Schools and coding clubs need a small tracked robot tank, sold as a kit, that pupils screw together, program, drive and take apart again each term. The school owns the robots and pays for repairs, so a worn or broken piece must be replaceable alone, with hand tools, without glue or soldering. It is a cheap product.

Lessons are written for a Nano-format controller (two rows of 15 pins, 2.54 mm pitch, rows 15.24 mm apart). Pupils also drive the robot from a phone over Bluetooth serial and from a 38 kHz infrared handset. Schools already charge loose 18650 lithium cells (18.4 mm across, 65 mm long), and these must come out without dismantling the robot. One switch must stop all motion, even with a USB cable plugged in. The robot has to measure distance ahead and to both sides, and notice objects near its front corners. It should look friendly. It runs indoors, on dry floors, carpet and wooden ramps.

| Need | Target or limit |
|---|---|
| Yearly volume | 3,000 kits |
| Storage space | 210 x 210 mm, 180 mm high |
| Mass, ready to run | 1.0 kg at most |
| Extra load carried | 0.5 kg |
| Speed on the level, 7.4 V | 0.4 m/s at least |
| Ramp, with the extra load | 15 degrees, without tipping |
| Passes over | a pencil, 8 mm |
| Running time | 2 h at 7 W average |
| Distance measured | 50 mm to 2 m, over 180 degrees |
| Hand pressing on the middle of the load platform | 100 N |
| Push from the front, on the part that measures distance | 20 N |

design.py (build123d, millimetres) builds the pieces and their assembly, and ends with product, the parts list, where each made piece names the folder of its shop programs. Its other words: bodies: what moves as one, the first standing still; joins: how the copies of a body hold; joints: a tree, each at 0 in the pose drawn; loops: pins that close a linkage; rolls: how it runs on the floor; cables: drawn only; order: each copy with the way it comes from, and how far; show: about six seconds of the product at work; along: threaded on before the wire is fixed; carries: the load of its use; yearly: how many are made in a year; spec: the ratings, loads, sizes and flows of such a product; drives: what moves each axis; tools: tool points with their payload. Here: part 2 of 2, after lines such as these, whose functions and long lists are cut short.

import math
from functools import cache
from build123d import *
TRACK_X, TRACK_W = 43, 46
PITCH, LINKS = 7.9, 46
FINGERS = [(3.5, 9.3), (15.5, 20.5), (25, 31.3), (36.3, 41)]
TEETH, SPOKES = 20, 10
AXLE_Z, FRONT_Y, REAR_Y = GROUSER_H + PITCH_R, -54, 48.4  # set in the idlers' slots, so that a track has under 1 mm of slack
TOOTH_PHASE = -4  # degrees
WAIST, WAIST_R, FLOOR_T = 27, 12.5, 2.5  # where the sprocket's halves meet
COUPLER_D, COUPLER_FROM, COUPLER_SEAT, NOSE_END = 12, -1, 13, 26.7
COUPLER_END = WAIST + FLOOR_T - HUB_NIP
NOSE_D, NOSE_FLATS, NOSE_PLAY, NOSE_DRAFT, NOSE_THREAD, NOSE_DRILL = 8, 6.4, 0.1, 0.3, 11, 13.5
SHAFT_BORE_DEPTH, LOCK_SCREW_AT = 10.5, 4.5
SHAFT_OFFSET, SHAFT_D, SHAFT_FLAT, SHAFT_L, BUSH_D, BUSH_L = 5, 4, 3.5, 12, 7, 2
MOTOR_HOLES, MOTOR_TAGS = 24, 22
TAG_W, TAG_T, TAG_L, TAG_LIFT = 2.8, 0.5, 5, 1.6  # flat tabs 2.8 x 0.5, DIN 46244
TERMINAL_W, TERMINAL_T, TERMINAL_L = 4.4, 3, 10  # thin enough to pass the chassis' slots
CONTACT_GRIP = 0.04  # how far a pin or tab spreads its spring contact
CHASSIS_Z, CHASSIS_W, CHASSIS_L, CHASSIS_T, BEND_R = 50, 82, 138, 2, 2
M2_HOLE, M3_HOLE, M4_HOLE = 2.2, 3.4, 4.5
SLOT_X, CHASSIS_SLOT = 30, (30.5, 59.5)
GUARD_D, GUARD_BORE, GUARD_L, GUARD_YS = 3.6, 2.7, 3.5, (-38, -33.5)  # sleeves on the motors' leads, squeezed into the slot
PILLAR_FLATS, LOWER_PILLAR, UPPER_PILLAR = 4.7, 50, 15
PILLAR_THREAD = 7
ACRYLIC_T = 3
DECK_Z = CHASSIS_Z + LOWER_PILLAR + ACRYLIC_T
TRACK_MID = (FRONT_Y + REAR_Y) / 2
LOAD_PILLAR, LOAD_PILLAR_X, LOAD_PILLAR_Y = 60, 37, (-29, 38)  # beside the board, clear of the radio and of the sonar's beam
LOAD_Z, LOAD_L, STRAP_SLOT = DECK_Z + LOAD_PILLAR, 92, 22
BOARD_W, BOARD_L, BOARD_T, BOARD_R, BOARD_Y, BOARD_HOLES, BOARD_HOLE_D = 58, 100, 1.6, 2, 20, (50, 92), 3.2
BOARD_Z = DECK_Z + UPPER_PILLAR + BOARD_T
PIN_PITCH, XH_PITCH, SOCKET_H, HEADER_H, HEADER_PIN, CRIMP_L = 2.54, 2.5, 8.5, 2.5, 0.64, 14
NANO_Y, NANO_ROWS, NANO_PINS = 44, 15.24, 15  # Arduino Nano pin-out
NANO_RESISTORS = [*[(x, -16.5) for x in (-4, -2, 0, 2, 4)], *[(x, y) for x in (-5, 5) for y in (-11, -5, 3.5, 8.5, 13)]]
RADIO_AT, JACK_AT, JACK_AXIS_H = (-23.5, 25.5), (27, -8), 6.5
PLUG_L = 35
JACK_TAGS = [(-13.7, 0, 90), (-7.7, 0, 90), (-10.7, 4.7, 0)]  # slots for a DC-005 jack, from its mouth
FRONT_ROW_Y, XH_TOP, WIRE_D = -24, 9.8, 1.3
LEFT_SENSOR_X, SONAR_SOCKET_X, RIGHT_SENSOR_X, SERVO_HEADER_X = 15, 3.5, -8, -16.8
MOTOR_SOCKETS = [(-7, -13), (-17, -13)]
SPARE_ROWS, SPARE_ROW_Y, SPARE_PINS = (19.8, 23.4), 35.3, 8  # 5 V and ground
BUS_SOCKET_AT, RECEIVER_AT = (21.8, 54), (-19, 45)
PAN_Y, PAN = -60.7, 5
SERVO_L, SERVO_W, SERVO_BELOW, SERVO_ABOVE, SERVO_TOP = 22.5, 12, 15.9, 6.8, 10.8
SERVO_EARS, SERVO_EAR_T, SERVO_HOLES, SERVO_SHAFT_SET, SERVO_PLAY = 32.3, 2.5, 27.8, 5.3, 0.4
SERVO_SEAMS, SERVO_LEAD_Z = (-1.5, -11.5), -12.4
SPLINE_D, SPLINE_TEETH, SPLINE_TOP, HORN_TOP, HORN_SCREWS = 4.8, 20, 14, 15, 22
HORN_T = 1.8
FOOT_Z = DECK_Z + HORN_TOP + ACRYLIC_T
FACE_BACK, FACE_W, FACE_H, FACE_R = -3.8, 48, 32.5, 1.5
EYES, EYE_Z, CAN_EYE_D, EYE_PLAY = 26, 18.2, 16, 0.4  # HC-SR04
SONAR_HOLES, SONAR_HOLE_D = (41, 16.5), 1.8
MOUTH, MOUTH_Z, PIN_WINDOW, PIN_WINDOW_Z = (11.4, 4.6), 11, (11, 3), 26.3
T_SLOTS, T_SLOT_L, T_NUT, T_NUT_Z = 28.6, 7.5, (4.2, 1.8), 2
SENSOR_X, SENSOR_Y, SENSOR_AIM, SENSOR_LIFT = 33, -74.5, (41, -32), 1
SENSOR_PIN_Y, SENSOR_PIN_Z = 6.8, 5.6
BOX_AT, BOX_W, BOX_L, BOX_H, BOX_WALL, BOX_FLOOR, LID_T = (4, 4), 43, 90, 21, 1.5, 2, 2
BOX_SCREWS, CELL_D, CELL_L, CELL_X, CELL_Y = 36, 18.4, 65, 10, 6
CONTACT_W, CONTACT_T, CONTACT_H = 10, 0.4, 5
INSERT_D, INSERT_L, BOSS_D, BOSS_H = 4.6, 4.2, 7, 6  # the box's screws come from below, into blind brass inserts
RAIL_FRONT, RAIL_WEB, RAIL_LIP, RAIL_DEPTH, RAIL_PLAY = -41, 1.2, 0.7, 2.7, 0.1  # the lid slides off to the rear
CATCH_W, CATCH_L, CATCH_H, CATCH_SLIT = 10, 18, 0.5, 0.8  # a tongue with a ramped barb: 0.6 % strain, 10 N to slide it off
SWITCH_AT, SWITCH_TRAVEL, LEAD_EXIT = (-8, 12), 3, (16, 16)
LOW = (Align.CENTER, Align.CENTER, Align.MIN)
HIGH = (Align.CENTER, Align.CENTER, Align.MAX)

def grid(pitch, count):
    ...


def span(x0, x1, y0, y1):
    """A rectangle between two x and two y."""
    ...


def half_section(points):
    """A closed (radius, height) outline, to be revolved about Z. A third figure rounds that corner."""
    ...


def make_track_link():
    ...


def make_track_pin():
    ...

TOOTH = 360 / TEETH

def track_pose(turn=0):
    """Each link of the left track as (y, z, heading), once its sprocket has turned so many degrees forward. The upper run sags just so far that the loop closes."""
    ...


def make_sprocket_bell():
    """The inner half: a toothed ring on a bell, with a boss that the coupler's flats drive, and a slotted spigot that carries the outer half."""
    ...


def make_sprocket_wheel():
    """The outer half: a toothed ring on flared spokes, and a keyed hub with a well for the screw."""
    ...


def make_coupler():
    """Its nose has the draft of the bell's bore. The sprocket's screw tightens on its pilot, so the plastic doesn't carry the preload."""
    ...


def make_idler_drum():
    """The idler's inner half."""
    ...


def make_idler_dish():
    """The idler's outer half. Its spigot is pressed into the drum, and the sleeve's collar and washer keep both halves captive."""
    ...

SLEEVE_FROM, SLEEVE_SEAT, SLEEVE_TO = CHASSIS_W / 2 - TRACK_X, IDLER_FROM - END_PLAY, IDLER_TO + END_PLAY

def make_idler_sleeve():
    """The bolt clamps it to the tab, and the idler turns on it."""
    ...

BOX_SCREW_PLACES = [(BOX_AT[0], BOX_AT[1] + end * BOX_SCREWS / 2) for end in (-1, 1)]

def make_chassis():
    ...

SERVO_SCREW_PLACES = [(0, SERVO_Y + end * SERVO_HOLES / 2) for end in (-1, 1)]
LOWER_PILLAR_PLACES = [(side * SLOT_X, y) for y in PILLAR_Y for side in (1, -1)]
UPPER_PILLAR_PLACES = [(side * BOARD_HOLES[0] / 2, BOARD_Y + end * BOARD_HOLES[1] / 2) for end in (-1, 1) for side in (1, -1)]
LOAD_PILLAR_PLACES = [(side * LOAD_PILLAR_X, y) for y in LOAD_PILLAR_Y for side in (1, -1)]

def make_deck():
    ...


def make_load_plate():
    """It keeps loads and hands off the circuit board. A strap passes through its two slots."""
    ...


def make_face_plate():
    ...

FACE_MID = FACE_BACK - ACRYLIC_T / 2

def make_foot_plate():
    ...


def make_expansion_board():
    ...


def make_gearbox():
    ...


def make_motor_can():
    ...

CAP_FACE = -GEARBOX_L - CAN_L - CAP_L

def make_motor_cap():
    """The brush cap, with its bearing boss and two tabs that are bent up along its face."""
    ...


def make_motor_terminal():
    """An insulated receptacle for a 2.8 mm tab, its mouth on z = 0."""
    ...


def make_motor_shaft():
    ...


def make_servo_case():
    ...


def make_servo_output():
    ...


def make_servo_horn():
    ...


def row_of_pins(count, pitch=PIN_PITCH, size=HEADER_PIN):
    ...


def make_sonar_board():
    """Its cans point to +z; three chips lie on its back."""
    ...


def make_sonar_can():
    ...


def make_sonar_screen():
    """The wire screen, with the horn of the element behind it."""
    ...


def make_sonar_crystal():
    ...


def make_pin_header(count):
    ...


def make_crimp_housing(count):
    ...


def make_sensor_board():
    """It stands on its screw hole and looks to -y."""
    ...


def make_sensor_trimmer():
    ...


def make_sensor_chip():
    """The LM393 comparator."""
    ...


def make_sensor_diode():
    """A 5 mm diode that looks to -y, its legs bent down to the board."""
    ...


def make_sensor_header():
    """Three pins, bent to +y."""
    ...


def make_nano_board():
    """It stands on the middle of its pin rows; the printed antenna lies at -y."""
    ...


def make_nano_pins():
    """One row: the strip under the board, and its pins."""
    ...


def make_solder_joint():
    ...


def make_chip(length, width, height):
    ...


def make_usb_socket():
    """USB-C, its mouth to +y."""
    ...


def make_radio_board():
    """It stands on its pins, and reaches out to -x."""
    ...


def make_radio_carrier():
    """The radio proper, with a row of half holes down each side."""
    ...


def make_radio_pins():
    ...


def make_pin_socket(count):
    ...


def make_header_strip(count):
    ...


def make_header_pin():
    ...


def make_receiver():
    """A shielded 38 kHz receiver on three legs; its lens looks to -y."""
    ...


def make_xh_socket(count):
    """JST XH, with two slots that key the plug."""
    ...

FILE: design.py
@cache
def make_xh_plug(count):
    inside = (count - 1) * XH_PITCH + 3.3
    with BuildPart() as plug:
        with Locations((0, 0, 2)):
            Box(inside, 4.2, 7.8, align=LOW)
        with Locations((0, 0, 9)):
            Box(inside + 1.6, 4.2, 0.8, align=LOW)
        with Locations([(side * (count - 1) * XH_PITCH / 2, 2.4, 3.5) for side in (1, -1)]):
            Box(0.8, 0.6, 4, align=LOW)
        extrude(row_of_pins(count, XH_PITCH, HEADER_PIN - CONTACT_GRIP), 6.5, dir=(0, 0, 1), mode=Mode.SUBTRACT)
    return plug.part


@cache
def make_barrel_jack():
    """For a 5.5 x 2.1 plug; its mouth is at x = 0 and looks to +x."""
    with BuildPart() as jack:
        with BuildSketch(Plane.YZ):
            add(span(-4.5, 4.5, 0, JACK_AXIS_H))
            with Locations((0, JACK_AXIS_H)):
                Circle(4.2)
        extrude(amount=-14.2)
        with BuildSketch(Plane.YZ):
            add(span(-4.5, 4.5, 0, 11))
        extrude(amount=-3.5)
        with BuildSketch(Plane.YZ):
            with Locations((0, JACK_AXIS_H)):
                Circle(2.75)
                Circle(1.05, mode=Mode.SUBTRACT)
        extrude(amount=-9.5, mode=Mode.SUBTRACT)
        # The switch contact's tag runs down its side
        with Locations((JACK_TAGS[2][0], -4.5)):
            Box(2.4, 0.6, 4.5, align=LOW)
    return jack.part


@cache
def make_barrel_plug():
    """5.5 x 2.1, with a moulded grip and a slotted strain relief."""
    with BuildPart() as plug:
        revolve(half_section([(1.05, 0), (1.05, -9), (2.75, -9), (2.75, 0), (4, 0), (4.4, 0.6), (4.4, 19), (3.9, 19.3), (3.9, 21), (3.2, 21.5), (2.3, PLUG_L), (0, PLUG_L), (0, 0)]), Axis.Z)
        for k in range(5):
            with Locations([(side * 3.6, 0, 22.8 + 2.5 * k) for side in (1, -1)]):
                Box(4, 8, 1.2, mode=Mode.SUBTRACT)
    return plug.part


# ======================================================================== Bought: battery box, on the middle of its floor
CELL_Z = BOX_FLOOR + CELL_D / 2
BAY_FRONT, BAY_REAR = CELL_Y - CELL_L / 2 - CONTACT_H, BOX_L / 2 - BOX_WALL


@cache
def make_battery_box():
    with BuildPart() as box:
        with BuildSketch():
            RectangleRounded(BOX_W, BOX_L, 3)
        extrude(amount=BOX_H)
        fillet(box.edges().group_by(Axis.Z)[0], 1.5)
        # The cells' bay, and the switch's room before it
        with BuildSketch(Plane.XY.offset(BOX_FLOOR)):
            RectangleRounded(BOX_W - 2 * BOX_WALL, BOX_L - 2 * BOX_WALL, 1.5)
            add(span(-BOX_W / 2, BOX_W / 2, BAY_FRONT - BOX_WALL, BAY_FRONT), mode=Mode.SUBTRACT)
            add(span(SWITCH_AT[0] - 6, SWITCH_AT[0] + 6, -BOX_L / 2, 6 - BOX_L / 2), mode=Mode.SUBTRACT)
            for y in (-5, 33):
                add(span(-0.7, 0.7, y - 4, y + 4), mode=Mode.SUBTRACT)
        extrude(amount=BOX_H, mode=Mode.SUBTRACT)
        with Locations([(x, y, CELL_Z) for x in (CELL_X, -CELL_X) for y in (BAY_FRONT, BAY_REAR)]):
            Box(CONTACT_W, 2 * CONTACT_T, CONTACT_W, mode=Mode.SUBTRACT)
        # Two bosses between the cells, for the inserts
        with GridLocations(0, BOX_SCREWS, 1, 2):
            Cylinder(BOSS_D / 2, BOSS_H, align=LOW)
            Cylinder(INSERT_D / 2, INSERT_L, align=LOW, mode=Mode.SUBTRACT)
            Cylinder(M3_HOLE / 2, INSERT_L + 0.6, align=LOW, mode=Mode.SUBTRACT)
        with Locations([(x, 0, CELL_Z + 0.1) for x in (CELL_X, -CELL_X)]):
            Cylinder(CELL_D / 2 + 0.05, BOX_SCREWS + BOSS_D, rotation=(90, 0, 0), mode=Mode.SUBTRACT)
        with BuildSketch(Plane.XZ.offset(BOX_L / 2)):
            with Locations((SWITCH_AT[0] + 5, SWITCH_AT[1])):
                Rectangle(20, 6)
        extrude(amount=-0.5, mode=Mode.SUBTRACT)
        with BuildSketch(Plane.XZ.offset(BOX_L / 2)):
            with Locations(SWITCH_AT):
                Rectangle(3.1 + SWITCH_TRAVEL, 3.1)
            with Locations(LEAD_EXIT):
                Circle(1.8)
        extrude(amount=-4, mode=Mode.SUBTRACT)
        # Grooves for the lid's runners, open at the rear
        extrude(Pos(0, RAIL_FRONT, BOX_H) * lid_runners(0), BOX_L, dir=(0, 1, 0), mode=Mode.SUBTRACT)
    return box.part


def lid_runners(play):
    """Both runners' section, under z = 0: a web inside each wall, with a lip that reaches into it."""
    wall = BOX_W / 2 - BOX_WALL
    inner, outer, lip, foot, step = wall - RAIL_WEB + play, wall - play, wall + RAIL_LIP - play, play - RAIL_DEPTH, -RAIL_DEPTH / 2 - play
    with BuildSketch(Plane.XZ) as runners:
        Polygon((inner, 0), (inner, foot), (lip, foot), (lip, step), (outer, step), (outer, 0), align=None)
        mirror(about=Plane.YZ)
    return runners.sketch


@cache
def make_battery_lid():
    """It slides off to the rear, between the pillars. Its runners lie in the box's grooves."""
    with BuildPart() as lid:
        with BuildSketch():
            RectangleRounded(BOX_W, BOX_L, 3)
        extrude(amount=LID_T)
        fillet(lid.edges().group_by(Axis.Z)[-1], 1.5)
        extrude(Pos(Y=RAIL_FRONT) * lid_runners(RAIL_PLAY), BAY_REAR - RAIL_FRONT, dir=(0, 1, 0))
        # The barb drops behind the rear wall: 27 degrees on the way in, 45 on the way out
        with Locations((0, BOX_L / 2)):
            with GridLocations(CATCH_W + CATCH_SLIT, 0, 2, 1):
                Box(CATCH_SLIT, 2 * CATCH_L, LID_T, align=LOW, mode=Mode.SUBTRACT)
        with BuildSketch(Plane.YZ):
            Polygon((BAY_REAR, 0), (BAY_REAR - 4 * CATCH_H, 0), (BAY_REAR - 2 * CATCH_H, -CATCH_H), (BAY_REAR - CATCH_H, -CATCH_H), align=None)
        extrude(amount=CATCH_W / 2 - 1, both=True)
        with Locations((0, BOX_L / 2 - CATCH_L / 2, LID_T)):
            with GridLocations(25, 2.5, 2, 4):
                Box(10, 1, 0.6, align=LOW)
    return lid.part


@cache
def make_switch_slider():
    with BuildPart() as slider:
        Box(3, 5, 3)
    return slider.part


@cache
def make_cell_contact():
    """A contact plate with its conical spring, as pressed by the cell."""
    with BuildPart() as contact:
        Box(CONTACT_W, CONTACT_W, CONTACT_T, align=HIGH)
        revolve(half_section([(3.4, 0), (4, 0), (2.6, CONTACT_H), (2, CONTACT_H)]), Axis.Z)
    return contact.part


@cache
def make_cell():
    with BuildPart() as cell:
        Cylinder(CELL_D / 2, CELL_L - 1.2, align=LOW)
        chamfer(cell.edges().filter_by(GeomType.CIRCLE), 0.4)
        Cylinder(3.3, CELL_L, align=LOW)
    return cell.part


# ======================================================================== Bought: fasteners
PAN_HEADS = {1.6: (3.2, 1.3), 2: (4, 1.6), 3: (5.6, 2.4)}
CAP_HEADS = {3: (5.5, 2.5), 4: (7, 3)}
NUTS = {1.6: (3.2, 1.3), 2: (4, 1.6), 3: (5.5, 2.4), 4: (7, 3.2)}


@cache
def make_pan_screw(d, length):
    head, high = PAN_HEADS[d]
    with BuildPart() as screw:
        Cylinder(head / 2, high, align=LOW)
        fillet(screw.edges().group_by(Axis.Z)[-1], high * 0.55)
        Cylinder(d / 2, length, align=HIGH)
        with Locations((0, 0, high)):
            Box(head / 2, d / 4, high, mode=Mode.SUBTRACT)
            Box(d / 4, head / 2, high, mode=Mode.SUBTRACT)
    return screw.part


@cache
def make_button_screw(length):
    """M3. Its low head clears the gearbox under the chassis."""
    with BuildPart() as screw:
        with BuildSketch(Plane.XZ):
            with BuildLine():
                Polyline((1.15, 1.65), (0, 1.65), (0, -length), (1.5, -length), (1.5, 0), (2.85, 0), (2.85, 0.25))
                ThreePointArc((2.85, 0.25), (2.15, 1.1), (1.15, 1.65))
            make_face()
        revolve(axis=Axis.Z)
        with BuildSketch(Plane.XY.offset(1.65)):
            RegularPolygon(1, 6, major_radius=False)
        extrude(amount=-1.1, mode=Mode.SUBTRACT)
    return screw.part


@cache
def make_cap_screw(d, length):
    head, key = CAP_HEADS[d]
    with BuildPart() as screw:
        Cylinder(head / 2, d, align=LOW)
        chamfer(screw.edges().group_by(Axis.Z)[-1], d / 10)
        Cylinder(d / 2, length, align=HIGH)
        with BuildSketch(Plane.XY.offset(d)):
            RegularPolygon(key / 2, 6, major_radius=False)
        extrude(amount=-d / 2, mode=Mode.SUBTRACT)
    return screw.part


@cache
def make_nut(d, insert=0):
    flats, high = NUTS[d]
    with BuildPart() as nut:
        with BuildSketch():
            RegularPolygon(flats / 2, 6, major_radius=False)
        extrude(amount=high)
        if insert:
            Cylinder(flats / 2 - 0.2, high + insert, align=LOW)
            fillet(nut.edges().group_by(Axis.Z)[-1], 0.6)
        Hole(d / 2)
    return nut.part


@cache
def make_square_nut():
    """M2. The servo's case stops its corners while the screw is driven."""
    with BuildPart() as nut:
        Box(4, 4, 1.2, align=LOW)
        Hole(1)
    return nut.part


@cache
def make_washer(bore, outside, thick):
    with BuildPart() as washer:
        Cylinder(outside / 2, thick, align=LOW)
        Hole(bore / 2)
    return washer.part


@cache
def make_pillar(length):
    with BuildPart() as pillar:
        with BuildSketch():
            RegularPolygon(PILLAR_FLATS / 2, 6, major_radius=False)
        extrude(amount=length)
        with Locations((0, 0, 0), (0, 0, length)):
            Cylinder(1.5, 2 * PILLAR_THREAD, mode=Mode.SUBTRACT)
    return pillar.part


# ======================================================================== Places
WASHER_T, WAVE_T = 0.8, 0.5
FLIP = Rot(X=180)
SIDES = [Location(), Pos(Y=FRONT_Y + REAR_Y) * Rot(Z=180)]  # the right running gear is the left one, turned end for end
AXLES = [[side * Plane((TRACK_X, y, AXLE_Z), (0, 1, 0), (1, 0, 0)).location for side in SIDES] for y in (FRONT_Y, REAR_Y)]
SPROCKETS, IDLERS = [axle * Rot(Z=TOOTH_PHASE) for axle in AXLES[0]], AXLES[1]
TAB_INSIDE = SLEEVE_FROM - CHASSIS_T
MOTORS = [axle * Pos(Z=TAB_INSIDE) for axle in AXLES[0]]
TERMINALS = [motor * Pos(SHAFT_OFFSET + x, 0, CAP_FACE - TAG_LIFT) * Rot(X=-90) for motor in MOTORS for x in grid(MOTOR_TAGS, 2)]
GUARDS = [Pos(SLOT_X, y, CHASSIS_Z + 0.5 - GUARD_L) for y in GUARD_YS]
LINK_PLACES = [side * Pos(TRACK_X, y, z) * Rot(X=heading) for side in SIDES for y, z, heading in track_pose()]
BOX = Pos(*BOX_AT, CHASSIS_Z)
SERVO = Pos(0, PAN_Y, DECK_Z)
OUTPUT = SERVO * Rot(Z=PAN)
HEAD = Pos(0, PAN_Y, FOOT_Z) * Rot(Z=PAN)
FACE = HEAD * Pos(Y=FACE_BACK) * Rot(X=90)
SONAR = FACE * Pos(0, EYE_Z, -BOARD_T)
SONAR_HEADER = FACE * Pos(0, PIN_WINDOW_Z, -BOARD_T) * FLIP
SENSORS = [Pos(side * SENSOR_X, SENSOR_Y, DECK_Z + SENSOR_LIFT) * Rot(Z=aim) for side, aim in zip((1, -1), SENSOR_AIM)]
SENSOR_PLUGS = [sensor * Pos(0, SENSOR_PIN_Y + 1.5, SENSOR_PIN_Z) * Rot(X=-90) for sensor in SENSORS]
NANO = Pos(0, NANO_Y, BOARD_Z + SOCKET_H + HEADER_H)
RADIO = Pos(*RADIO_AT, BOARD_Z + SOCKET_H + HEADER_H)
HEADERS = [Pos(x, FRONT_ROW_Y, BOARD_Z) for x in (LEFT_SENSOR_X, RIGHT_SENSOR_X, SERVO_HEADER_X)]
SONAR_SOCKET = Pos(SONAR_SOCKET_X, FRONT_ROW_Y, BOARD_Z)
PLUG = Pos(*JACK_AT, BOARD_Z + JACK_AXIS_H) * Rot(Y=90)


if __name__ == "__main__":
    sonar_holes = [Pos(x, y) for y in grid(SONAR_HOLES[1], 2) for x in grid(SONAR_HOLES[0], 2)]
    assembly = Compound(children=[
        Location() * make_chassis(),  # Chassis-1
        *[at * make_gearbox() for at in MOTORS],  # Gearbox
        *[at * make_motor_can() for at in MOTORS],  # Motor can
        *[at * make_motor_cap() for at in MOTORS],  # Motor cap
        *[at * make_motor_terminal() for at in TERMINALS],  # Motor terminal
        *[at * make_washer(GUARD_BORE, GUARD_D, GUARD_L) for at in GUARDS],  # Lead sleeve
        *[at * Pos(Z=TAB_INSIDE) * make_motor_shaft() for at in SPROCKETS],  # Motor shaft
        *[at * Pos(SHAFT_OFFSET, y, CHASSIS_T) * make_washer(3.2, 7, WAVE_T) for at in MOTORS for y in grid(MOTOR_HOLES, 2)],  # Motor spring washer
        *[at * Pos(SHAFT_OFFSET, y, CHASSIS_T + WAVE_T) * make_pan_screw(3, 6) for at in MOTORS for y in grid(MOTOR_HOLES, 2)],  # Motor screw
        *[at * make_coupler() for at in SPROCKETS],  # Coupler
        *[at * Pos(SHAFT_FLAT - SHAFT_D / 2 + 6, 0, LOCK_SCREW_AT) * Rot(Y=90) * make_cap_screw(3, 6) for at in SPROCKETS],  # Coupler screw
        *[at * make_sprocket_bell() for at in SPROCKETS],  # Sprocket bell
        *[at * make_sprocket_wheel() for at in SPROCKETS],  # Sprocket wheel
        *[at * Pos(Z=WAIST + FLOOR_T) * make_washer(4.3, 9, WASHER_T) for at in SPROCKETS],  # Sprocket washer
        *[at * Pos(Z=WAIST + FLOOR_T + WASHER_T) * make_washer(4.3, 9, WAVE_T) for at in SPROCKETS],  # Sprocket spring washer
        *[at * Pos(Z=WAIST + FLOOR_T + WASHER_T + WAVE_T) * make_cap_screw(4, 10) for at in SPROCKETS],  # Sprocket screw
        *[at * make_idler_drum() for at in IDLERS],  # Idler drum
        *[at * make_idler_dish() for at in IDLERS],  # Idler dish
        *[at * make_idler_sleeve() for at in IDLERS],  # Idler sleeve
        *[at * Pos(Z=z) * make_washer(4.3, 9, WASHER_T) for at in IDLERS for z in (SLEEVE_TO, TAB_INSIDE - WASHER_T)],  # Axle washer
        *[at * Pos(Z=SLEEVE_TO + WASHER_T) * make_cap_screw(4, 50) for at in IDLERS],  # Axle bolt
        *[at * Pos(Z=TAB_INSIDE - WASHER_T) * FLIP * make_nut(4, 1.8) for at in IDLERS],  # Axle nut
        *[at * make_track_link() for at in LINK_PLACES],  # Track link
        *[at * Pos(FINGERS[-1][1], PITCH) * Rot(Y=90) * make_track_pin() for at in LINK_PLACES],  # Track pin
        BOX * make_battery_box(),  # Battery box-1
        BOX * Pos(Z=BOX_H) * make_battery_lid(),  # Battery lid-1
        BOX * Pos(SWITCH_AT[0] - SWITCH_TRAVEL / 2, 1.5 - BOX_L / 2, SWITCH_AT[1]) * make_switch_slider(),  # Switch slider-1
        *[BOX * Pos(x, y, CELL_Z) * Rot(X=turn) * make_cell_contact() for x in (CELL_X, -CELL_X) for y, turn in ((BAY_FRONT, -90), (BAY_REAR, 90))],  # Cell contact
        *[BOX * Pos(side * CELL_X, CELL_Y - side * CELL_L / 2, CELL_Z) * Rot(X=-90 * side) * make_cell() for side in (1, -1)],  # Cell
        *[Pos(*at, CHASSIS_Z) * make_washer(3, INSERT_D, INSERT_L) for at in BOX_SCREW_PLACES],  # Box insert
        *[Pos(*at, CHASSIS_Z - CHASSIS_T) * FLIP * make_pan_screw(3, 6) for at in BOX_SCREW_PLACES],  # Box screw
        *[Pos(*at, CHASSIS_Z) * make_pillar(LOWER_PILLAR) for at in LOWER_PILLAR_PLACES],  # Lower pillar
        *[Pos(*at, CHASSIS_Z - CHASSIS_T) * FLIP * make_button_screw(6) for at in LOWER_PILLAR_PLACES],  # Chassis screw
        Pos(Z=DECK_Z - ACRYLIC_T) * make_deck(),  # Deck-1
        *[Pos(*at, DECK_Z) * make_pan_screw(3, 8) for at in LOWER_PILLAR_PLACES],  # Deck screw
        *[Pos(*at, DECK_Z) * make_pillar(UPPER_PILLAR) for at in UPPER_PILLAR_PLACES],  # Upper pillar
        *[Pos(*at, DECK_Z) * make_pillar(LOAD_PILLAR) for at in LOAD_PILLAR_PLACES],  # Load pillar
        *[Pos(*at, DECK_Z - ACRYLIC_T) * FLIP * make_pan_screw(3, 8) for at in UPPER_PILLAR_PLACES + LOAD_PILLAR_PLACES],  # Pillar screw
        Pos(Z=LOAD_Z) * make_load_plate(),  # Load plate-1
        *[Pos(*at, LOAD_Z + ACRYLIC_T) * make_pan_screw(3, 8) for at in LOAD_PILLAR_PLACES],  # Load screw
        SERVO * make_servo_case(),  # Servo case-1
        OUTPUT * make_servo_output(),  # Servo output-1
        *[Pos(*at, DECK_Z + SERVO_EAR_T) * make_pan_screw(2, 8) for at in SERVO_SCREW_PLACES],  # Servo screw
        *[Pos(*at, DECK_Z - ACRYLIC_T) * FLIP * make_square_nut() for at in SERVO_SCREW_PLACES],  # Servo nut
        OUTPUT * make_servo_horn(),  # Servo horn-1
        HEAD * make_pan_screw(2, 8),  # Horn screw-1
        HEAD * Pos(Z=-ACRYLIC_T) * make_foot_plate(),  # Foot plate-1
        *[HEAD * Pos(x, 0, -ACRYLIC_T - HORN_T) * FLIP * make_pan_screw(1.6, 8) for x in grid(HORN_SCREWS, 2)],  # Foot screw
        *[HEAD * Pos(X=x) * make_nut(1.6) for x in grid(HORN_SCREWS, 2)],  # Foot nut
        FACE * make_face_plate(),  # Face plate-1
        *[HEAD * Pos(x, FACE_MID, -ACRYLIC_T) * FLIP * make_pan_screw(2, 10) for x in grid(T_SLOTS, 2)],  # Face screw
        *[HEAD * Pos(x, FACE_MID, T_NUT_Z) * Rot(Z=30) * make_nut(2) for x in grid(T_SLOTS, 2)],  # Face nut
        SONAR * make_sonar_board(),  # Sonar board-1
        *[FACE * Pos(x, EYE_Z) * make_sonar_can() for x in grid(EYES, 2)],  # Sonar can
        *[FACE * Pos(x, EYE_Z, 10.5) * make_sonar_screen() for x in grid(EYES, 2)],  # Sonar screen
        FACE * Pos(Y=MOUTH_Z) * make_sonar_crystal(),  # Sonar crystal-1
        SONAR_HEADER * make_pin_header(4),  # Sonar header-1
        *[FACE * Pos(x, PIN_WINDOW_Z) * make_solder_joint() for x in grid(PIN_PITCH, 4)],  # Sonar pin end
        *[FACE * Pos(0, EYE_Z, ACRYLIC_T) * at * make_pan_screw(1.6, 8) for at in sonar_holes],  # Sonar screw
        *[SONAR * at * FLIP * make_nut(1.6) for at in sonar_holes],  # Sonar nut
        *[at * make_sensor_board() for at in SENSORS],  # Sensor board
        *[at * Pos(3.4, -8, BOARD_T) * make_sensor_trimmer() for at in SENSORS],  # Sensor trimmer
        *[at * Pos(-3.6, -10, BOARD_T) * make_sensor_chip() for at in SENSORS],  # Sensor chip
        *[at * Pos(x, y, BOARD_T) * make_chip(1.2, 2, 0.7) for at in SENSORS for x, y in [(-5, 1), (5, 1), *[(x, -16) for x in grid(2.6, 5)]]],  # Sensor resistor
        *[at * Pos(-3.3, -22, BOARD_T) * make_sensor_diode() for at in SENSORS],  # Sensor emitter
        *[at * Pos(3.3, -22, BOARD_T) * make_sensor_diode() for at in SENSORS],  # Sensor photodiode
        *[at * Pos(0, SENSOR_PIN_Y, BOARD_T) * make_sensor_header() for at in SENSORS],  # Sensor header
        *[at * Pos(Z=-SENSOR_LIFT) * make_washer(3.2, 7, SENSOR_LIFT) for at in SENSORS],  # Sensor spacer
        *[at * Pos(Z=BOARD_T) * make_pan_screw(3, 10) for at in SENSORS],  # Sensor screw
        *[at * Pos(Z=-SENSOR_LIFT - ACRYLIC_T) * FLIP * make_nut(3, 1.6) for at in SENSORS],  # Sensor nut
        Pos(0, BOARD_Y, BOARD_Z - BOARD_T) * make_expansion_board(),  # Expansion board-1
        *[Pos(*at, BOARD_Z) * make_pan_screw(3, 6) for at in UPPER_PILLAR_PLACES],  # Board screw
        *[Pos(x, NANO_Y, BOARD_Z) * Rot(Z=90) * make_pin_socket(NANO_PINS) for x in grid(NANO_ROWS, 2)],  # Controller socket
        Pos(*RADIO_AT, BOARD_Z) * Rot(Z=90) * make_pin_socket(4),  # Radio socket-1
        Pos(*JACK_AT, BOARD_Z) * make_barrel_jack(),  # Barrel jack-1
        *[at * make_pin_header(3) for at in HEADERS],  # Pin header
        *[at * make_xh_socket(4) for at in (SONAR_SOCKET, Pos(*BUS_SOCKET_AT, BOARD_Z) * Rot(Z=90))],  # Signal socket
        Pos(SPARE_ROWS[0], SPARE_ROW_Y, BOARD_Z) * Rot(Z=90) * make_header_strip(SPARE_PINS),  # Supply header-1
        Pos(SPARE_ROWS[1], SPARE_ROW_Y, BOARD_Z) * Rot(Z=90) * make_header_strip(SPARE_PINS),  # Ground header-1
        *[Pos(x, SPARE_ROW_Y + y, BOARD_Z) * make_header_pin() for x in SPARE_ROWS for y in grid(PIN_PITCH, SPARE_PINS)],  # Spare pin
        Pos(*RECEIVER_AT, BOARD_Z) * Rot(Z=-90) * make_receiver(),  # Infrared receiver-1
        *[Pos(*at, BOARD_Z) * make_xh_socket(2) for at in MOTOR_SOCKETS],  # Motor socket
        NANO * make_nano_board(),  # Controller board-1
        *[NANO * Pos(X=x) * Rot(Z=90) * make_nano_pins() for x in grid(NANO_ROWS, 2)],  # Controller header
        *[NANO * Pos(x, y, BOARD_T) * make_solder_joint() for x in grid(NANO_ROWS, 2) for y in grid(PIN_PITCH, NANO_PINS)],  # Controller pin end
        *[NANO * Pos(0, y, BOARD_T) * Rot(Z=45) * make_chip(5, 5, 1) for y in (-10, 8.5)],  # Controller chip
        *[NANO * Pos(x, y, BOARD_T) * make_chip(1.2, 2, 0.7) for x, y in NANO_RESISTORS],  # Controller resistor
        NANO * Pos(0, 0, BOARD_T) * make_chip(6, 3.6, 2),  # Controller button-1
        NANO * Pos(0, 23.5, BOARD_T) * make_usb_socket(),  # Controller USB socket-1
        RADIO * make_radio_board(),  # Radio board-1
        RADIO * Rot(Z=90) * make_radio_pins(),  # Radio header-1
        RADIO * Pos(-17.5, 0, 1.2) * make_radio_carrier(),  # Radio carrier-1
        *[RADIO * Pos(0, y, 1.2) * make_solder_joint() for y in grid(PIN_PITCH, 4)],  # Radio pin end
        *[RADIO * Pos(x, 0, 2) * make_chip(6, 7, 1) for x in (-9.5, -17.5)],  # Radio chip
        PLUG * make_barrel_plug(),  # Barrel plug-1
        *[at * Pos(Z=HEADER_H) * make_crimp_housing(3) for at in HEADERS],  # Header plug
        *[at * make_crimp_housing(3) for at in SENSOR_PLUGS],  # Sensor plug
        SONAR_HEADER * Pos(Z=HEADER_H) * make_crimp_housing(4),  # Head plug-1
        SONAR_SOCKET * make_xh_plug(4),  # Sonar plug-1
        *[Pos(*at, BOARD_Z) * make_xh_plug(2) for at in MOTOR_SOCKETS],  # Motor plug
    ])


# ======================================================================== Product
def copies(name, count, first=1):
    return [f"{name}-{k}" for k in range(first, first + count)]


def made(folder, material, finish, **more):
    return {"folder": folder, "material": material, "finish": finish, **more}


def unit(name, parts):
    """The parts of one bought unit: {piece: (material, finish, grams)}."""
    return {piece: {"bought": name, "material": material, "finish": finish, "grams": grams} for piece, (material, finish, grams) in parts.items()}


def tapped(d, pitch, start, end):
    return {"male": False, "d": d, "pitch": pitch, "from": start, "to": end}


def point(place, *at):
    return [round(v, 4) for v in (place * Pos(*at)).position]


def way(place, *along):
    return [round(v, 4) for v in (place * Pos(*along)).position - place.position]


BLACK, WHITE, GREY, BLUE = "#17171a plastic", "#eeeef2 plastic", "#8e9cb0 plastic", "#1560b0 plastic"
pieces = {
    "Chassis": made("chassis", "aluminium 5052-H32", "#2c2e34 anodised aluminium"),
    "Deck": made("deck", "acrylic", "#101013 gloss plastic"),
    "Face plate": made("face_plate", "acrylic", "#101013 gloss plastic"),
    "Foot plate": made("foot_plate", "acrylic", "#101013 gloss plastic"),
    "Load plate": made("load_plate", "acrylic", "#101013 gloss plastic"),
    "Track link": made("track_link", "acetal (POM)", BLACK),
    "Track pin": made("track_pin", "stainless steel 304", "stainless steel"),
    "Sprocket bell": made("sprocket_bell", "ABS", GREY),
    "Sprocket wheel": made("sprocket_wheel", "ABS", GREY),
    "Idler drum": made("idler_drum", "acetal (POM)", BLACK),
    "Idler dish": made("idler_dish", "acetal (POM)", GREY),
    "Coupler": made("coupler", "aluminium 6061-T6", "aluminium", threads=[
        tapped(4, 0.7, [0, 0, COUPLER_END], [0, 0, COUPLER_END - NOSE_THREAD]), tapped(3, 0.5, [COUPLER_D / 2, 0, LOCK_SCREW_AT], [SHAFT_D / 2, 0, LOCK_SCREW_AT])]),
    "Idler sleeve": made("idler_sleeve", "brass C360", "brass"),
    "Expansion board": made("expansion_board", "FR4", "black plastic"),
    **unit("geared DC motor 33GB-520, 18.7:1, 12 V 350 rpm, 1.2 A stalled at 7.4 V", {
        "Gearbox": ("zinc", "zinc steel", 42), "Motor can": ("steel", "zinc steel", 52), "Motor cap": ("PA6", BLACK, 3), "Motor shaft": ("steel", "steel", 1.7)}),
    **unit("micro servo MG90S, metal gears, 4.8 V, 0.18 N m, 180 degrees", {"Servo case": ("PC", "#1c2fb8 plastic", 12.4), "Servo output": ("brass", "brass", 1)}),
    **unit("servo horn, two arms, 20 teeth", {"Servo horn": ("PA6", WHITE, 0.4)}),
    **unit("ultrasonic module HC-SR04, 5 V 15 mA", {
        "Sonar board": ("FR4", BLUE, 3.5), "Sonar can": ("aluminium", "aluminium", 2), "Sonar screen": ("steel", "#34363b paint", 0.1),
        "Sonar crystal": ("steel", "steel", 0.5), "Sonar header": ("PBT", BLACK, 0.3), "Sonar pin end": ("tin", "steel", 0.01)}),
    **unit("infrared obstacle sensor module FC-51, 5 V 20 mA", {
        "Sensor board": ("FR4", BLUE, 1.4), "Sensor trimmer": ("PBT", "#2f8fe8 plastic", 0.5), "Sensor chip": ("epoxy", BLACK, 0.1), "Sensor resistor": ("ceramic", "steel", 0.01),
        "Sensor emitter": ("epoxy", "clear", 0.3), "Sensor photodiode": ("epoxy", "#101013 gloss plastic", 0.3), "Sensor header": ("PBT", BLACK, 0.2)}),
    **unit("controller module RF-Nano, ATmega328P, 5 V", {
        "Controller board": ("FR4", "#2a2d33 plastic", 3), "Controller header": ("PBT", BLACK, 1), "Controller pin end": ("tin", "steel", 0.01),
        "Controller chip": ("epoxy", BLACK, 0.1), "Controller resistor": ("ceramic", "steel", 0.01),
        "Controller button": ("steel", WHITE, 0.1), "Controller USB socket": ("stainless steel", "stainless steel", 0.7)}),
    **unit("Bluetooth serial module HC-06, 5 V 40 mA", {
        "Radio board": ("FR4", "#6f9fc4 plastic", 1.6), "Radio header": ("PBT", BLACK, 0.3), "Radio carrier": ("FR4", "#b4c8cc plastic", 1), "Radio chip": ("epoxy", "#8b9399 plastic", 0.1),
        "Radio pin end": ("tin", "steel", 0.01)}),
    **unit("battery box for two 18650 cells in series, with slide switch 3 A and protection board", {
        "Battery box": ("ABS", BLACK, 20), "Switch slider": ("PA6", BLACK, 0.1), "Cell contact": ("steel", "nickel", 0.6), "Box insert": ("brass", "brass", 0.3)}),
    **unit("sliding lid of the battery box", {"Battery lid": ("ABS", BLACK, 8)}),  # sold with the box
    "Cell": {"bought": "CELL 18650", "grams": 45},
    **unit("pin socket 1 x 15, 2.54 mm", {"Controller socket": ("PBT", BLACK, 1.2)}),
    **unit("pin socket 1 x 4, 2.54 mm", {"Radio socket": ("PBT", BLACK, 0.3)}),
    **unit("pin header 1 x 3, 2.54 mm", {"Pin header": ("PBT", BLACK, 0.2)}),
    **unit("barrel jack DC-005, 5.5 x 2.1, 3 A", {"Barrel jack": ("PBT", BLACK, 1.5)}),
    **unit("barrel plug 5.5 x 2.1, 3 A, moulded on the battery lead", {"Barrel plug": ("PVC", "#26262b plastic", 4)}),
    **unit("JST socket B4B-XH-A", {"Signal socket": ("PA6", WHITE, 0.4)}),
    **unit("pin headers 1 x 8, 2.54 mm", {"Ground header": ("PBT", BLACK, 0.2), "Supply header": ("PBT", "#d8242c plastic", 0.2), "Spare pin": ("brass", "steel", 0.02)}),
    **unit("infrared receiver VS1838B, 38 kHz, 5 V 1 mA", {"Infrared receiver": ("steel", "steel", 0.6)}),
    **unit("JST socket B2B-XH-A, 3 A", {"Motor socket": ("PA6", WHITE, 0.2)}),
    **unit("JST plug XHP-4", {"Sonar plug": ("PA6", WHITE, 0.4)}),
    **unit("JST plug XHP-2, 3 A", {"Motor plug": ("PA6", WHITE, 0.2)}),
    **unit("insulated crimp receptacle for a 2.8 x 0.5 tab, 5 A", {"Motor terminal": ("brass", BLACK, 0.3)}),
    **unit("silicone sleeve 2.7 x 3.6", {"Lead sleeve": ("silicone", "black rubber", 0.02)}),
    **unit("crimp plug 1 x 3, 2.54 mm, board end", {"Header plug": ("PBT", BLACK, 0.4)}),
    **unit("crimp plug 1 x 3, 2.54 mm, sensor end", {"Sensor plug": ("PBT", BLACK, 0.4)}),
    **unit("crimp plug 1 x 4, 2.54 mm", {"Head plug": ("PBT", BLACK, 0.5)}),
    **unit("brass hexagon standoff M3 x 50, female-female", {"Lower pillar": ("brass", "brass", 7.2)}),
    **unit("brass hexagon standoff M3 x 15, female-female", {"Upper pillar": ("brass", "brass", 1.7)}),
    **unit("aluminium hexagon standoff M3 x 60, female-female", {"Load pillar": ("aluminium", "aluminium", 2.8)}),
    **unit("square nut M2, DIN 562", {"Servo nut": ("steel", "zinc steel", 0.12)}),
    **unit("nylon spacer 3.2 x 7 x 1", {"Sensor spacer": ("PA6", BLACK, 0.04)}),
    **{piece: {"bought": name} for name, users in {
        "ISO7380 M3x6": ["Chassis screw"], "ISO7045 M3x6": ["Motor screw", "Board screw", "Box screw"], "ISO7045 M3x8": ["Deck screw", "Pillar screw", "Load screw"], "ISO7045 M3x10": ["Sensor screw"],
        "ISO7045 M2x8": ["Horn screw", "Servo screw"], "ISO7045 M2x10": ["Face screw"], "ISO7045 M1.6x8": ["Sonar screw", "Foot screw"],
        "ISO4762 M3x6": ["Coupler screw"], "ISO4762 M4x10": ["Sprocket screw"], "ISO4762 M4x50": ["Axle bolt"],
        "ISO4032 M1.6": ["Sonar nut", "Foot nut"], "ISO4032 M2": ["Face nut"], "ISO10511 M3": ["Sensor nut"], "ISO10511 M4": ["Axle nut"],
        "ISO7089 M4": ["Sprocket washer", "Axle washer"], "DIN137 M3": ["Motor spring washer"], "DIN137 M4": ["Sprocket spring washer"]}.items() for piece in users},
}
pieces["Gearbox"]["threads"] = [tapped(3, 0.5, [SHAFT_OFFSET, y, 0], [SHAFT_OFFSET, y, -5]) for y in grid(MOTOR_HOLES, 2)]
pieces["Box insert"]["threads"] = [tapped(3, 0.5, [0, 0, 0], [0, 0, INSERT_L])]
pieces["Servo nut"]["threads"] = [tapped(2, 0.4, [0, 0, 0], [0, 0, 1.2])]
pieces["Servo output"]["threads"] = [tapped(2, 0.4, [0, 0, SPLINE_TOP], [0, 0, SPLINE_TOP - 6])]
for piece, length in (("Lower pillar", LOWER_PILLAR), ("Upper pillar", UPPER_PILLAR), ("Load pillar", LOAD_PILLAR)):
    pieces[piece]["threads"] = [tapped(3, 0.5, [0, 0, 0], [0, 0, PILLAR_THREAD]), tapped(3, 0.5, [0, 0, length], [0, 0, length - PILLAR_THREAD])]


def put(names, towards, travel, **more):
    return {"put": names.split(", ") if isinstance(names, str) else names, "from": list(towards), "travel": travel, **more}


def of(k, names):
    return [f"{name}-{k}" for name in names.split(", ")]


UP, DOWN, AHEAD, BEHIND = (0, 0, 1), (0, 0, -1), (0, -1, 0), (0, 1, 0)
SIDE_NAMES = ("left", "right")
SONAR_PARTS = [*of(1, "Sonar board, Sonar crystal, Sonar header"), *copies("Sonar can", 2), *copies("Sonar screen", 2), *copies("Sonar pin end", 4)]
NANO_PARTS = [*of(1, "Controller board, Controller button, Controller USB socket"), *copies("Controller header", 2), *copies("Controller chip", 2), *copies("Controller pin end", 2 * NANO_PINS),
              *copies("Controller resistor", len(NANO_RESISTORS))]
RADIO_PARTS = [*of(1, "Radio board, Radio header, Radio carrier"), *copies("Radio chip", 2), *copies("Radio pin end", 4)]
SOLDERED = [*copies("Controller socket", 2), *of(1, "Radio socket, Barrel jack, Supply header, Ground header, Infrared receiver"), *copies("Pin header", 3),
            *copies("Signal socket", 2), *copies("Motor socket", 2), *copies("Spare pin", len(SPARE_ROWS) * SPARE_PINS)]

# Each track is a closed chain of hinged links, which its sprocket drives and which turns its idler.
# The chain is counted from a link that sits on a tooth and rides round with it: from the top on the left, from the bottom on the right.
SENSES = (1, -1)  # the right track, being turned end for end, runs backward through the left one's poses
TEETH_IN_MESH = TEETH // 2 - 1
MESHED = (TEETH_IN_MESH, 0)
LINK_BEND, LINK_LIFT = (-60, 45), (0, 30)  # degrees that a free link bends from straight, and that one lifts off its tooth


def bends(side, turn):
    """The angle of each link of that side (0, 1) to the one before it. The first lies still on its tooth."""
    angles = [heading for *_, heading in track_pose(SENSES[side] * turn)] * 2
    return [0, *[(angles[k] - angles[k - 1] + 180) % 360 - 180 for k in range(MESHED[side] + 1, MESHED[side] + LINKS)]]


bodies, joints, loops, drives, joins = {"frame": ["Chassis-1"]}, [], [], [], []
order = [
    put("Chassis-1", UP, 10),
    put([*of(1, "Battery box, Switch slider"), *copies("Cell contact", 4), *copies("Box insert", 2)], UP, 30), put(copies("Box screw", 2), DOWN, 15),
    put(copies("Lower pillar", 4), UP, 10), put(copies("Chassis screw", 4), DOWN, 15),
]

for k, side in enumerate(SIDE_NAMES, 1):
    out, inward = way(SPROCKETS[k - 1], 0, 0, 1), way(SPROCKETS[k - 1], 0, 0, -1)
    numbers = [(k - 1) * LINKS + (MESHED[k - 1] + j) % LINKS + 1 for j in range(LINKS)]
    links, pins, places = [f"Track link-{j}" for j in numbers], [f"Track pin-{j}" for j in numbers], [LINK_PLACES[j - 1] for j in numbers]
    bodies[f"{side} sprocket"] = of(k, "Motor shaft, Coupler, Coupler screw, Sprocket bell, Sprocket wheel, Sprocket washer, Sprocket spring washer, Sprocket screw")
    bodies[f"{side} idler"] = of(k, "Idler drum, Idler dish")
    joints += [{"name": f"{side} {wheel}", "type": "hinge", "on": "frame", "moves": f"{side} {wheel}", "at": point(at[k - 1], 0, 0, WAIST), "axis": [1, 0, 0]}
               for wheel, at in (("sprocket", SPROCKETS), ("idler", IDLERS))]
    chain = [f"{side} link {j}" for j in range(1, LINKS + 1)]
    for name, before, link, pin, at, bend in zip(chain, [f"{side} sprocket", *chain], links, pins, places, bends(k - 1, 0)):
        bodies[name] = [link, pin]
        joints.append({"name": name, "type": "hinge", "on": before, "moves": name, "at": point(at, TRACK_W / 2, 0, 0), "axis": out,
                       "range": [round(limit - bend, 1) for limit in (LINK_BEND if before in chain else LINK_LIFT)], "limp": True})
    loops.append({"between": [chain[-1], chain[0]], "at": point(places[0], TRACK_W / 2, 0, 0), "axis": out})  # the closing pin
    # 200 rpm on 7.4 V; the peak is that of the driver's 1 A limit
    drives.append({"joint": f"{side} sprocket", "by": of(k, "Gearbox, Motor shaft"), "rated": 0.06, "peak": 0.25, "speed": 1200})
    joins += [[*of(k, "Idler dish, Idler drum"), "press"], [*of(k, "Sprocket bell, Sprocket wheel"), "press"],
              *[[terminal, f"Motor cap-{k}", "press"] for terminal in copies("Motor terminal", 2, 2 * k - 1)], *[[pin, link, "press"] for pin, link in zip(pins, links)]]
    order += [
        put(of(k, "Gearbox, Motor can, Motor cap, Motor shaft"), inward, 15),
        *[put(copies(part, 2, 2 * k - 1), out, 15) for part in ("Motor spring washer", "Motor screw")],
        put(f"Coupler-{k}", out, 15), put(f"Coupler screw-{k}", way(SPROCKETS[k - 1], 1, 0, 0), 10),  # bought with a nylon locking patch
        # The lead comes ready crimped: its receptacles go down through the slot and onto the motor's tabs, and its sleeve into the slot
        {"put": copies("Motor terminal", 2, 2 * k - 1), "path": [[0, 0, TAG_L + 0.5], [15 * v for v in inward]]}, put(f"Lead sleeve-{k}", UP, 10),
        {"group": f"{side} sprocket", "steps": [put(part, out, 20) for part in of(k, "Sprocket bell, Sprocket wheel")]},
        *[put(part, out, 35) for part in (f"@{side} sprocket", *of(k, "Sprocket washer, Sprocket spring washer, Sprocket screw"))],
        {"group": f"{side} idler", "steps": [put(f"Idler sleeve-{k}", out, 10), put(f"Idler drum-{k}", out, 40), put(f"Idler dish-{k}", out, 20),
                                             put(f"Axle washer-{2 * k - 1}", out, 15), put(f"Axle bolt-{k}", out, 65)]},
        put(f"@{side} idler", out, 20), put(f"Axle washer-{2 * k}", inward, 15), put(f"Axle nut-{k}", inward, 15),
        # The track is pinned link by link into an open strip, flat in a jig. The builder wraps the strip round the wheels, and closes it with one pin
        {"group": f"{side} track", "steps": [put(links[0], UP, 10), *[step for link, at, pin in zip(links[1:], places[1:], pins) for step in (put(link, way(at, *UP), 10), put(pin, out, 45))]]},
        {"put": [f"@{side} track"], "in_place": "wound"}, put(pins[-1], out, 45),
    ]

bodies["head"] = [*of(1, "Servo output, Servo horn, Horn screw, Foot plate, Face plate, Head plug"), *copies("Foot screw", 2), *copies("Foot nut", 2), *copies("Face screw", 2), *copies("Face nut", 2),
                  *SONAR_PARTS, *copies("Sonar screw", 4), *copies("Sonar nut", 4)]
joints.append({"name": "head pan", "type": "hinge", "on": "frame", "moves": "head", "at": point(SERVO, 0, 0, SERVO_TOP), "axis": [0, 0, 1], "range": [-90 - PAN, 90 - PAN]})
drives.append({"joint": "head pan", "by": of(1, "Servo case, Servo output"), "rated": 0.05, "peak": 0.18, "speed": 500})
bodies["switch"] = ["Switch slider-1"]
joints.append({"name": "power switch", "type": "slide", "on": "frame", "moves": "switch", "at": point(BOX, SWITCH_AT[0], -BOX_L / 2, SWITCH_AT[1]), "axis": [1, 0, 0],
               "range": [0, SWITCH_TRAVEL], "holds_by": of(1, "Switch slider, Battery box")})
joins += [
    ["Battery lid-1", "Battery box-1", "snap"],
    *[[part, "Expansion board-1", "solder"] for part in SOLDERED],
    # Plugs and modules are pushed in by hand, and held by their spring contacts
    *[[*of(k, "Controller header, Controller socket"), "press"] for k in (1, 2)], ["Radio header-1", "Radio socket-1", "press"],
    *[[*of(k, "Header plug, Pin header"), "press"] for k in (1, 2, 3)],
    *[[*of(k, pair), "press"] for k in (1, 2) for pair in ("Sensor plug, Sensor header", "Motor plug, Motor socket")],
    *[[*of(1, pair), "press"] for pair in ("Head plug, Sonar header", "Sonar plug, Signal socket", "Barrel plug, Barrel jack")],
]
ahead, behind = way(HEAD, *AHEAD), way(HEAD, *BEHIND)
order += [
    {"group": "deck", "steps": [
        put("Deck-1", UP, 10), put(copies("Upper pillar", 4), UP, 10), put(copies("Load pillar", 4), UP, 10), put(copies("Pillar screw", 8), DOWN, 15),
        put(of(1, "Servo case, Servo output"), UP, 25), put(copies("Servo screw", 2), UP, 20), put(copies("Servo nut", 2), DOWN, 20),
        put(copies("Sensor spacer", 2), UP, 10),
        *[put([*of(k, "Sensor board, Sensor trimmer, Sensor chip, Sensor emitter, Sensor photodiode, Sensor header"), *copies("Sensor resistor", 7, 7 * k - 6)], UP, 10) for k in (1, 2)],
        put(copies("Sensor screw", 2), UP, 20), put(copies("Sensor nut", 2), DOWN, 10)]},
    put("@deck", UP, 25), put(copies("Deck screw", 4), UP, 20),
    *[{"put": [f"Sensor plug-{k}"], "path": [way(at, 0, 0, 7), [0, 0, 30]]} for k, at in enumerate(SENSOR_PLUGS, 1)],
    {"group": "board", "steps": [put("Expansion board-1", UP, 10), put(SOLDERED, UP, 10)]},
    put("@board", UP, 15), put(copies("Board screw", 4), UP, 20), put(NANO_PARTS, UP, 15), put(RADIO_PARTS, UP, 15),
    {"group": "head", "steps": [
        put("Foot plate-1", UP, 10), put("Servo horn-1", DOWN, 10), put(copies("Foot screw", 2), DOWN, 15), put(copies("Foot nut", 2), UP, 10),
        put("Face plate-1", UP, 10), put(copies("Face nut", 2), ahead, 10), put(copies("Face screw", 2), DOWN, 15)]},
    put("@head", UP, 15), put("Horn screw-1", UP, 50),
    put(SONAR_PARTS, behind, 15), put(copies("Sonar screw", 4), ahead, 20), put(copies("Sonar nut", 4), behind, 10),
    put("Head plug-1", behind, 10),
    put([*copies("Header plug", 3), *copies("Motor plug", 2), "Sonar plug-1"], UP, 20), put("Barrel plug-1", (1, 0, 0), 15),
    put("Load plate-1", UP, 10), put(copies("Load screw", 4), UP, 15),
    # The cells go in last, from the rear under the deck. For charging, the lid slides off; or two screws from below free the whole box
    *[{"put": [cell], "path": [[0, 0, BOX_H], [0, BOX_L + 20, 0]]} for cell in copies("Cell", 2)], put("Battery lid-1", BEHIND, BOX_L + 35),
]


def headings(points):
    stations = [Vector(*p) for p in points]
    steps = [(b - a).normalized() for a, b in zip(stations, stations[1:])]
    return [(a + b).normalized() for a, b in zip([steps[0], *steps], [*steps, steps[-1]])]


def wire(colour, points, on="frame", d=WIRE_D, skin="plastic"):
    """A wire through the points. Its first point lies on the body named."""
    return {"d": d, "finish": f"{colour} {skin}",
            "through": [[on if k == 0 else "frame", [round(v, 2) for v in p], [round(v, 3) for v in w]] for k, (p, w) in enumerate(zip(points, headings(points)))]}


def leaving(place, x, z):
    """Where a wire leaves a plug or tag, and a point straight behind it."""
    return [point(place, x, 0, z), point(place, x, 0, z + 2)]


def beside(points, side, distance):
    """One core of a flat lead. It starts out to that side of the lead's middle, and keeps its distance round the bends."""
    side, core = Vector(*side), []
    for p, along in zip(points, headings(points)):
        side = (side - along * side.dot(along)).normalized()
        core.append(Vector(*p) + side * distance)
    return core


RED, DARK, BROWN, ORANGE = "#e0242c", "#17171a", "#6e3c2c", "#f08424"
HEADER_TOP = HEADER_H + CRIMP_L
LEAD_D = 1.6
GUARD_WAYS = [[point(at, 0, 0, z) for z in (0, GUARD_L)] for at in GUARDS]
BATTERY_WAY = [(22, -50, 69.5), (28, -47, 84), (38, -39, 94), (48, -30, 91), (57, -22, 90.5), (65, -16, 95), (69, -12, 102.5), (70, -9, 112), (69, -8, 123)]
MOTOR_WAYS = [  # each from its motor up through the chassis' front left slot, the deck's slot and round the board's right edge
    [(-3, -31.5, 45), (8.5, -28.5, 44), (24, -32, 41), *GUARD_WAYS[0], (32, -34.5, 59), (35, -28, 70), (35, -31, 85), (22, -24, 95), (10, -16, 95), (5, -15, 101.5),
     (-1, -13, 108), (-14.5, -13, 109), (-29, -15, 110), (-36, -17, 121), (-35, -18, 134.5), (-24, -15, 141), (-11, -13, 140)],
    [(8.5, 25, 45), (13.5, 0.5, 39.5), (28.5, -27, 40.5), *GUARD_WAYS[1], (31, -29, 58), (32, -23, 70.5), (32, -26, 84), (20, -20, 91), (6, -15, 93), (1, -15, 101.5),
     (-4, -9, 107), (-16, -8, 108), (-28, -8.5, 111), (-33, -11, 121), (-31, -12, 133), (-22.5, -12.5, 137.5)]]
SERVO_WAY = [(0, -73.5, 86), (3.5, -71, 80), (6.5, -61, 80), (10, -53.5, 84.5), (5, -35, 91), (-2, -20, 95), (-5, -15, 101.5), (-10, -17, 111), (-24, -21, 113), (-33, -23, 119),
             (-32, -23, 131), (-28.5, -21.5, 144.5), (-21, -23, 145)]
SENSOR_WAYS = [  # supply, ground and signal, as they lie at the sensor
    {RED: [(18, -49, 113), (23.5, -46, 120), (24, -42, 128), (19, -37, 135), (15, -32.5, 140.5), (15, -27, 141)],
     BROWN: [(10, -45, 111), (1, -35, 116), (-4, -32, 130), (-4, -29, 143), (3, -26.5, 147.5), (10.5, -24.5, 144)],
     ORANGE: [(11, -48, 111), (3, -37, 114), (-2, -33, 128), (-2.5, -30, 144), (6, -27, 149.5), (15.5, -25, 145.5)]},
    {"#1f6fe0": [(-18, -45.5, 111), (-17, -37, 117), (-17, -35, 135), (-14.5, -33, 149), (-9.5, -26, 149.5)],
     "#10905a": [(-16, -46, 111), (-15, -37, 117), (-15, -35, 135), (-13.5, -32, 144.5), (-11, -25.5, 145)],
     "#e8cf3a": [(-14, -46.5, 111), (-13, -37, 117), (-13, -35, 135), (-10.5, -33, 146), (-6.5, -26, 146.5)]}]
SENSOR_PINS = (0, -PIN_PITCH, PIN_PITCH)  # at the board the first two cores cross: every three-pin header is ground, 5 V, signal
RIBBON_WAY = [(0.5, -44.5, 145.5), (2, -38, 141), (3, -32.5, 144.5), (3, -30, 155), (3.5, -22, 155.5), (3.5, -21, 144)]  # its dip is the slack for panning

# Supply rails
#   Battery, 7.4 V (8.4 V full), 1 A running, 2.7 A with all drives stalled: two 18650 cells, the box's protection board and slide switch, the 22 AWG lead, jack J1,
#     resettable fuse F1 (holds 2 A), reverse-polarity transistor Q1. Braking current flows back through Q1 into the cells; with the switch off, D3 clamps the rail under 11 V.
#     The slide switch is the stop: it cuts every drive, since diode D1 keeps the controller's USB supply off this rail.
#   5 V, 2 A: step-down converter U2, from the battery rail.   Sensors' 5 V, 0.2 A: from that, through resettable fuse F2.
#   Logic 5 V, 30 mA: the controller's own regulator, from the battery rail through D1.
# Loads
#   Left and right motor: bridges B and A of U1 (DRV8833PWPR, 1.5 A steady), which holds each to 1 A in a jam or a reversal (0.9 W in all, 40 K),
#     red and black pairs from J2 and J3 to push-on receptacles. No brakes or encoders.
#   Pan servo, 0.8 A stalled: 5 V and D3, brown, red and orange lead to J4.
#   Ultrasonic module, 15 mA: sensors' 5 V, D8 and A0, white ribbon to J5.
#   Radio, 40 mA: 5 V, D0 and D1, in socket J8.   Infrared receiver U3: logic 5 V and D2, on the board.
cables = []
for k, colour in zip(grid(1, 2), (RED, DARK)):
    outlet = BOX * Pos(LEAD_EXIT[0], -BOX_L / 2, LEAD_EXIT[1]) * Rot(X=90)
    cables.append(wire(colour, beside([*leaving(outlet, 0, 0), *BATTERY_WAY, *leaving(PLUG, 0, PLUG_L)[::-1]], (1, 0, 0), k * LEAD_D), d=LEAD_D))
    for terminal, path, socket in zip(TERMINALS[k > 0::2], MOTOR_WAYS, MOTOR_SOCKETS):
        cables.append(wire(colour, [point(terminal, 0, 0, TERMINAL_L), point(terminal, 0, 1 - 2 * k, TERMINAL_L + 4), *beside(path, (0, 1, 0), k * WIRE_D), *leaving(Pos(*socket, BOARD_Z), k * XH_PITCH, XH_TOP)[::-1]]))
for k, colour in zip(grid(1, 3), (BROWN, RED, ORANGE)):
    outlet = SERVO * Pos(0, SERVO_SHAFT_SET - SERVO_L / 2, SERVO_LEAD_Z) * Rot(X=90)
    cables.append(wire(colour, [*beside([*leaving(outlet, 0, 0), *SERVO_WAY], (1, 0, 0), k * WIRE_D), *leaving(HEADERS[2], k * PIN_PITCH, HEADER_TOP)[::-1]]))
for plug, header, paths in zip(SENSOR_PLUGS, HEADERS, SENSOR_WAYS):
    for x, pin, (colour, path) in zip(grid(PIN_PITCH, 3), SENSOR_PINS, paths.items()):
        cables.append(wire(colour, [*leaving(plug, -x, CRIMP_L), *path, *leaving(header, pin, HEADER_TOP)[::-1]]))
for k in grid(1, 4):
    cables.append(wire("#f0eef4", [point(SONAR_HEADER, k * PIN_PITCH, 0, HEADER_TOP), *beside(RIBBON_WAY, (1, 0, 0), k * WIRE_D),
                                   *leaving(SONAR_SOCKET, k * XH_PITCH, XH_TOP)[::-1]], on="head"))


def driving(turn):
    """The running gear once both sprockets have turned so many degrees forward. A tooth carries the robot one pitch, and the tracks turn the idlers as far as the sprockets."""
    move = {"roll": round(turn / TOOTH * PITCH, 2)}
    for k, side in enumerate(SIDE_NAMES):
        move |= {f"{side} {wheel}": turn for wheel in ("sprocket", "idler")}
        move |= {f"{side} link {j}": round(now - drawn, 4) for j, (now, drawn) in enumerate(zip(bends(k, turn), bends(k, 0)), 1)}
    return {"move": move, "seconds": 0.04, "steady": True}


LEG = [step * TOOTH / 4 for step in range(4 * TEETH_IN_MESH + 1)]
product = {
    "name": "Tracked",
    "yearly": 3000,
    "pieces": pieces, "bodies": bodies, "joins": joins, "joints": joints, "loops": loops, "drives": drives, "order": order, "cables": cables,
    "rolls": {"along": list(AHEAD), "wheels": []},  # no wheel touches the floor: it runs on its tracks' grousers
    # The payload is strapped to the load plate, over the middle of the tracks: if it is 40 mm high, the robot tips at about 27 degrees
    "tools": [{"on": "Sonar board-1", "at": point(FACE, 0, EYE_Z, 12), "payload_kg": 0}, {"on": "Load plate-1", "at": [0, round(TRACK_MID, 1), LOAD_Z + ACRYLIC_T], "payload_kg": 0.5}],
    "carries": [{"on": ["Chassis-1"], "newtons": 50}],
    "show": [{"move": {"power switch": SWITCH_TRAVEL}, "seconds": 0.3}, *map(driving, LEG[1:]),
             {"move": {"head pan": 80}, "seconds": 0.8}, {"move": {"head pan": -90}, "seconds": 1.4}, {"move": {"head pan": 0}, "seconds": 0.8}, *map(driving, LEG[-2::-1])],
    "spec": {"grams": 950, "size": [178, 182, 168], "volts": 7.4, "watts": 7, "run_hours": 2,
             "loads": [{"joint": "left sprocket", "newton_metres": 0.3}, {"joint": "right sprocket", "newton_metres": 0.3}, {"joint": "head pan", "newton_metres": 0.18},
                       {"on": "Load plate-1", "newtons": 100, "way": list(DOWN)}, {"on": "Face plate-1", "newtons": 20, "way": list(BEHIND)}]},
}
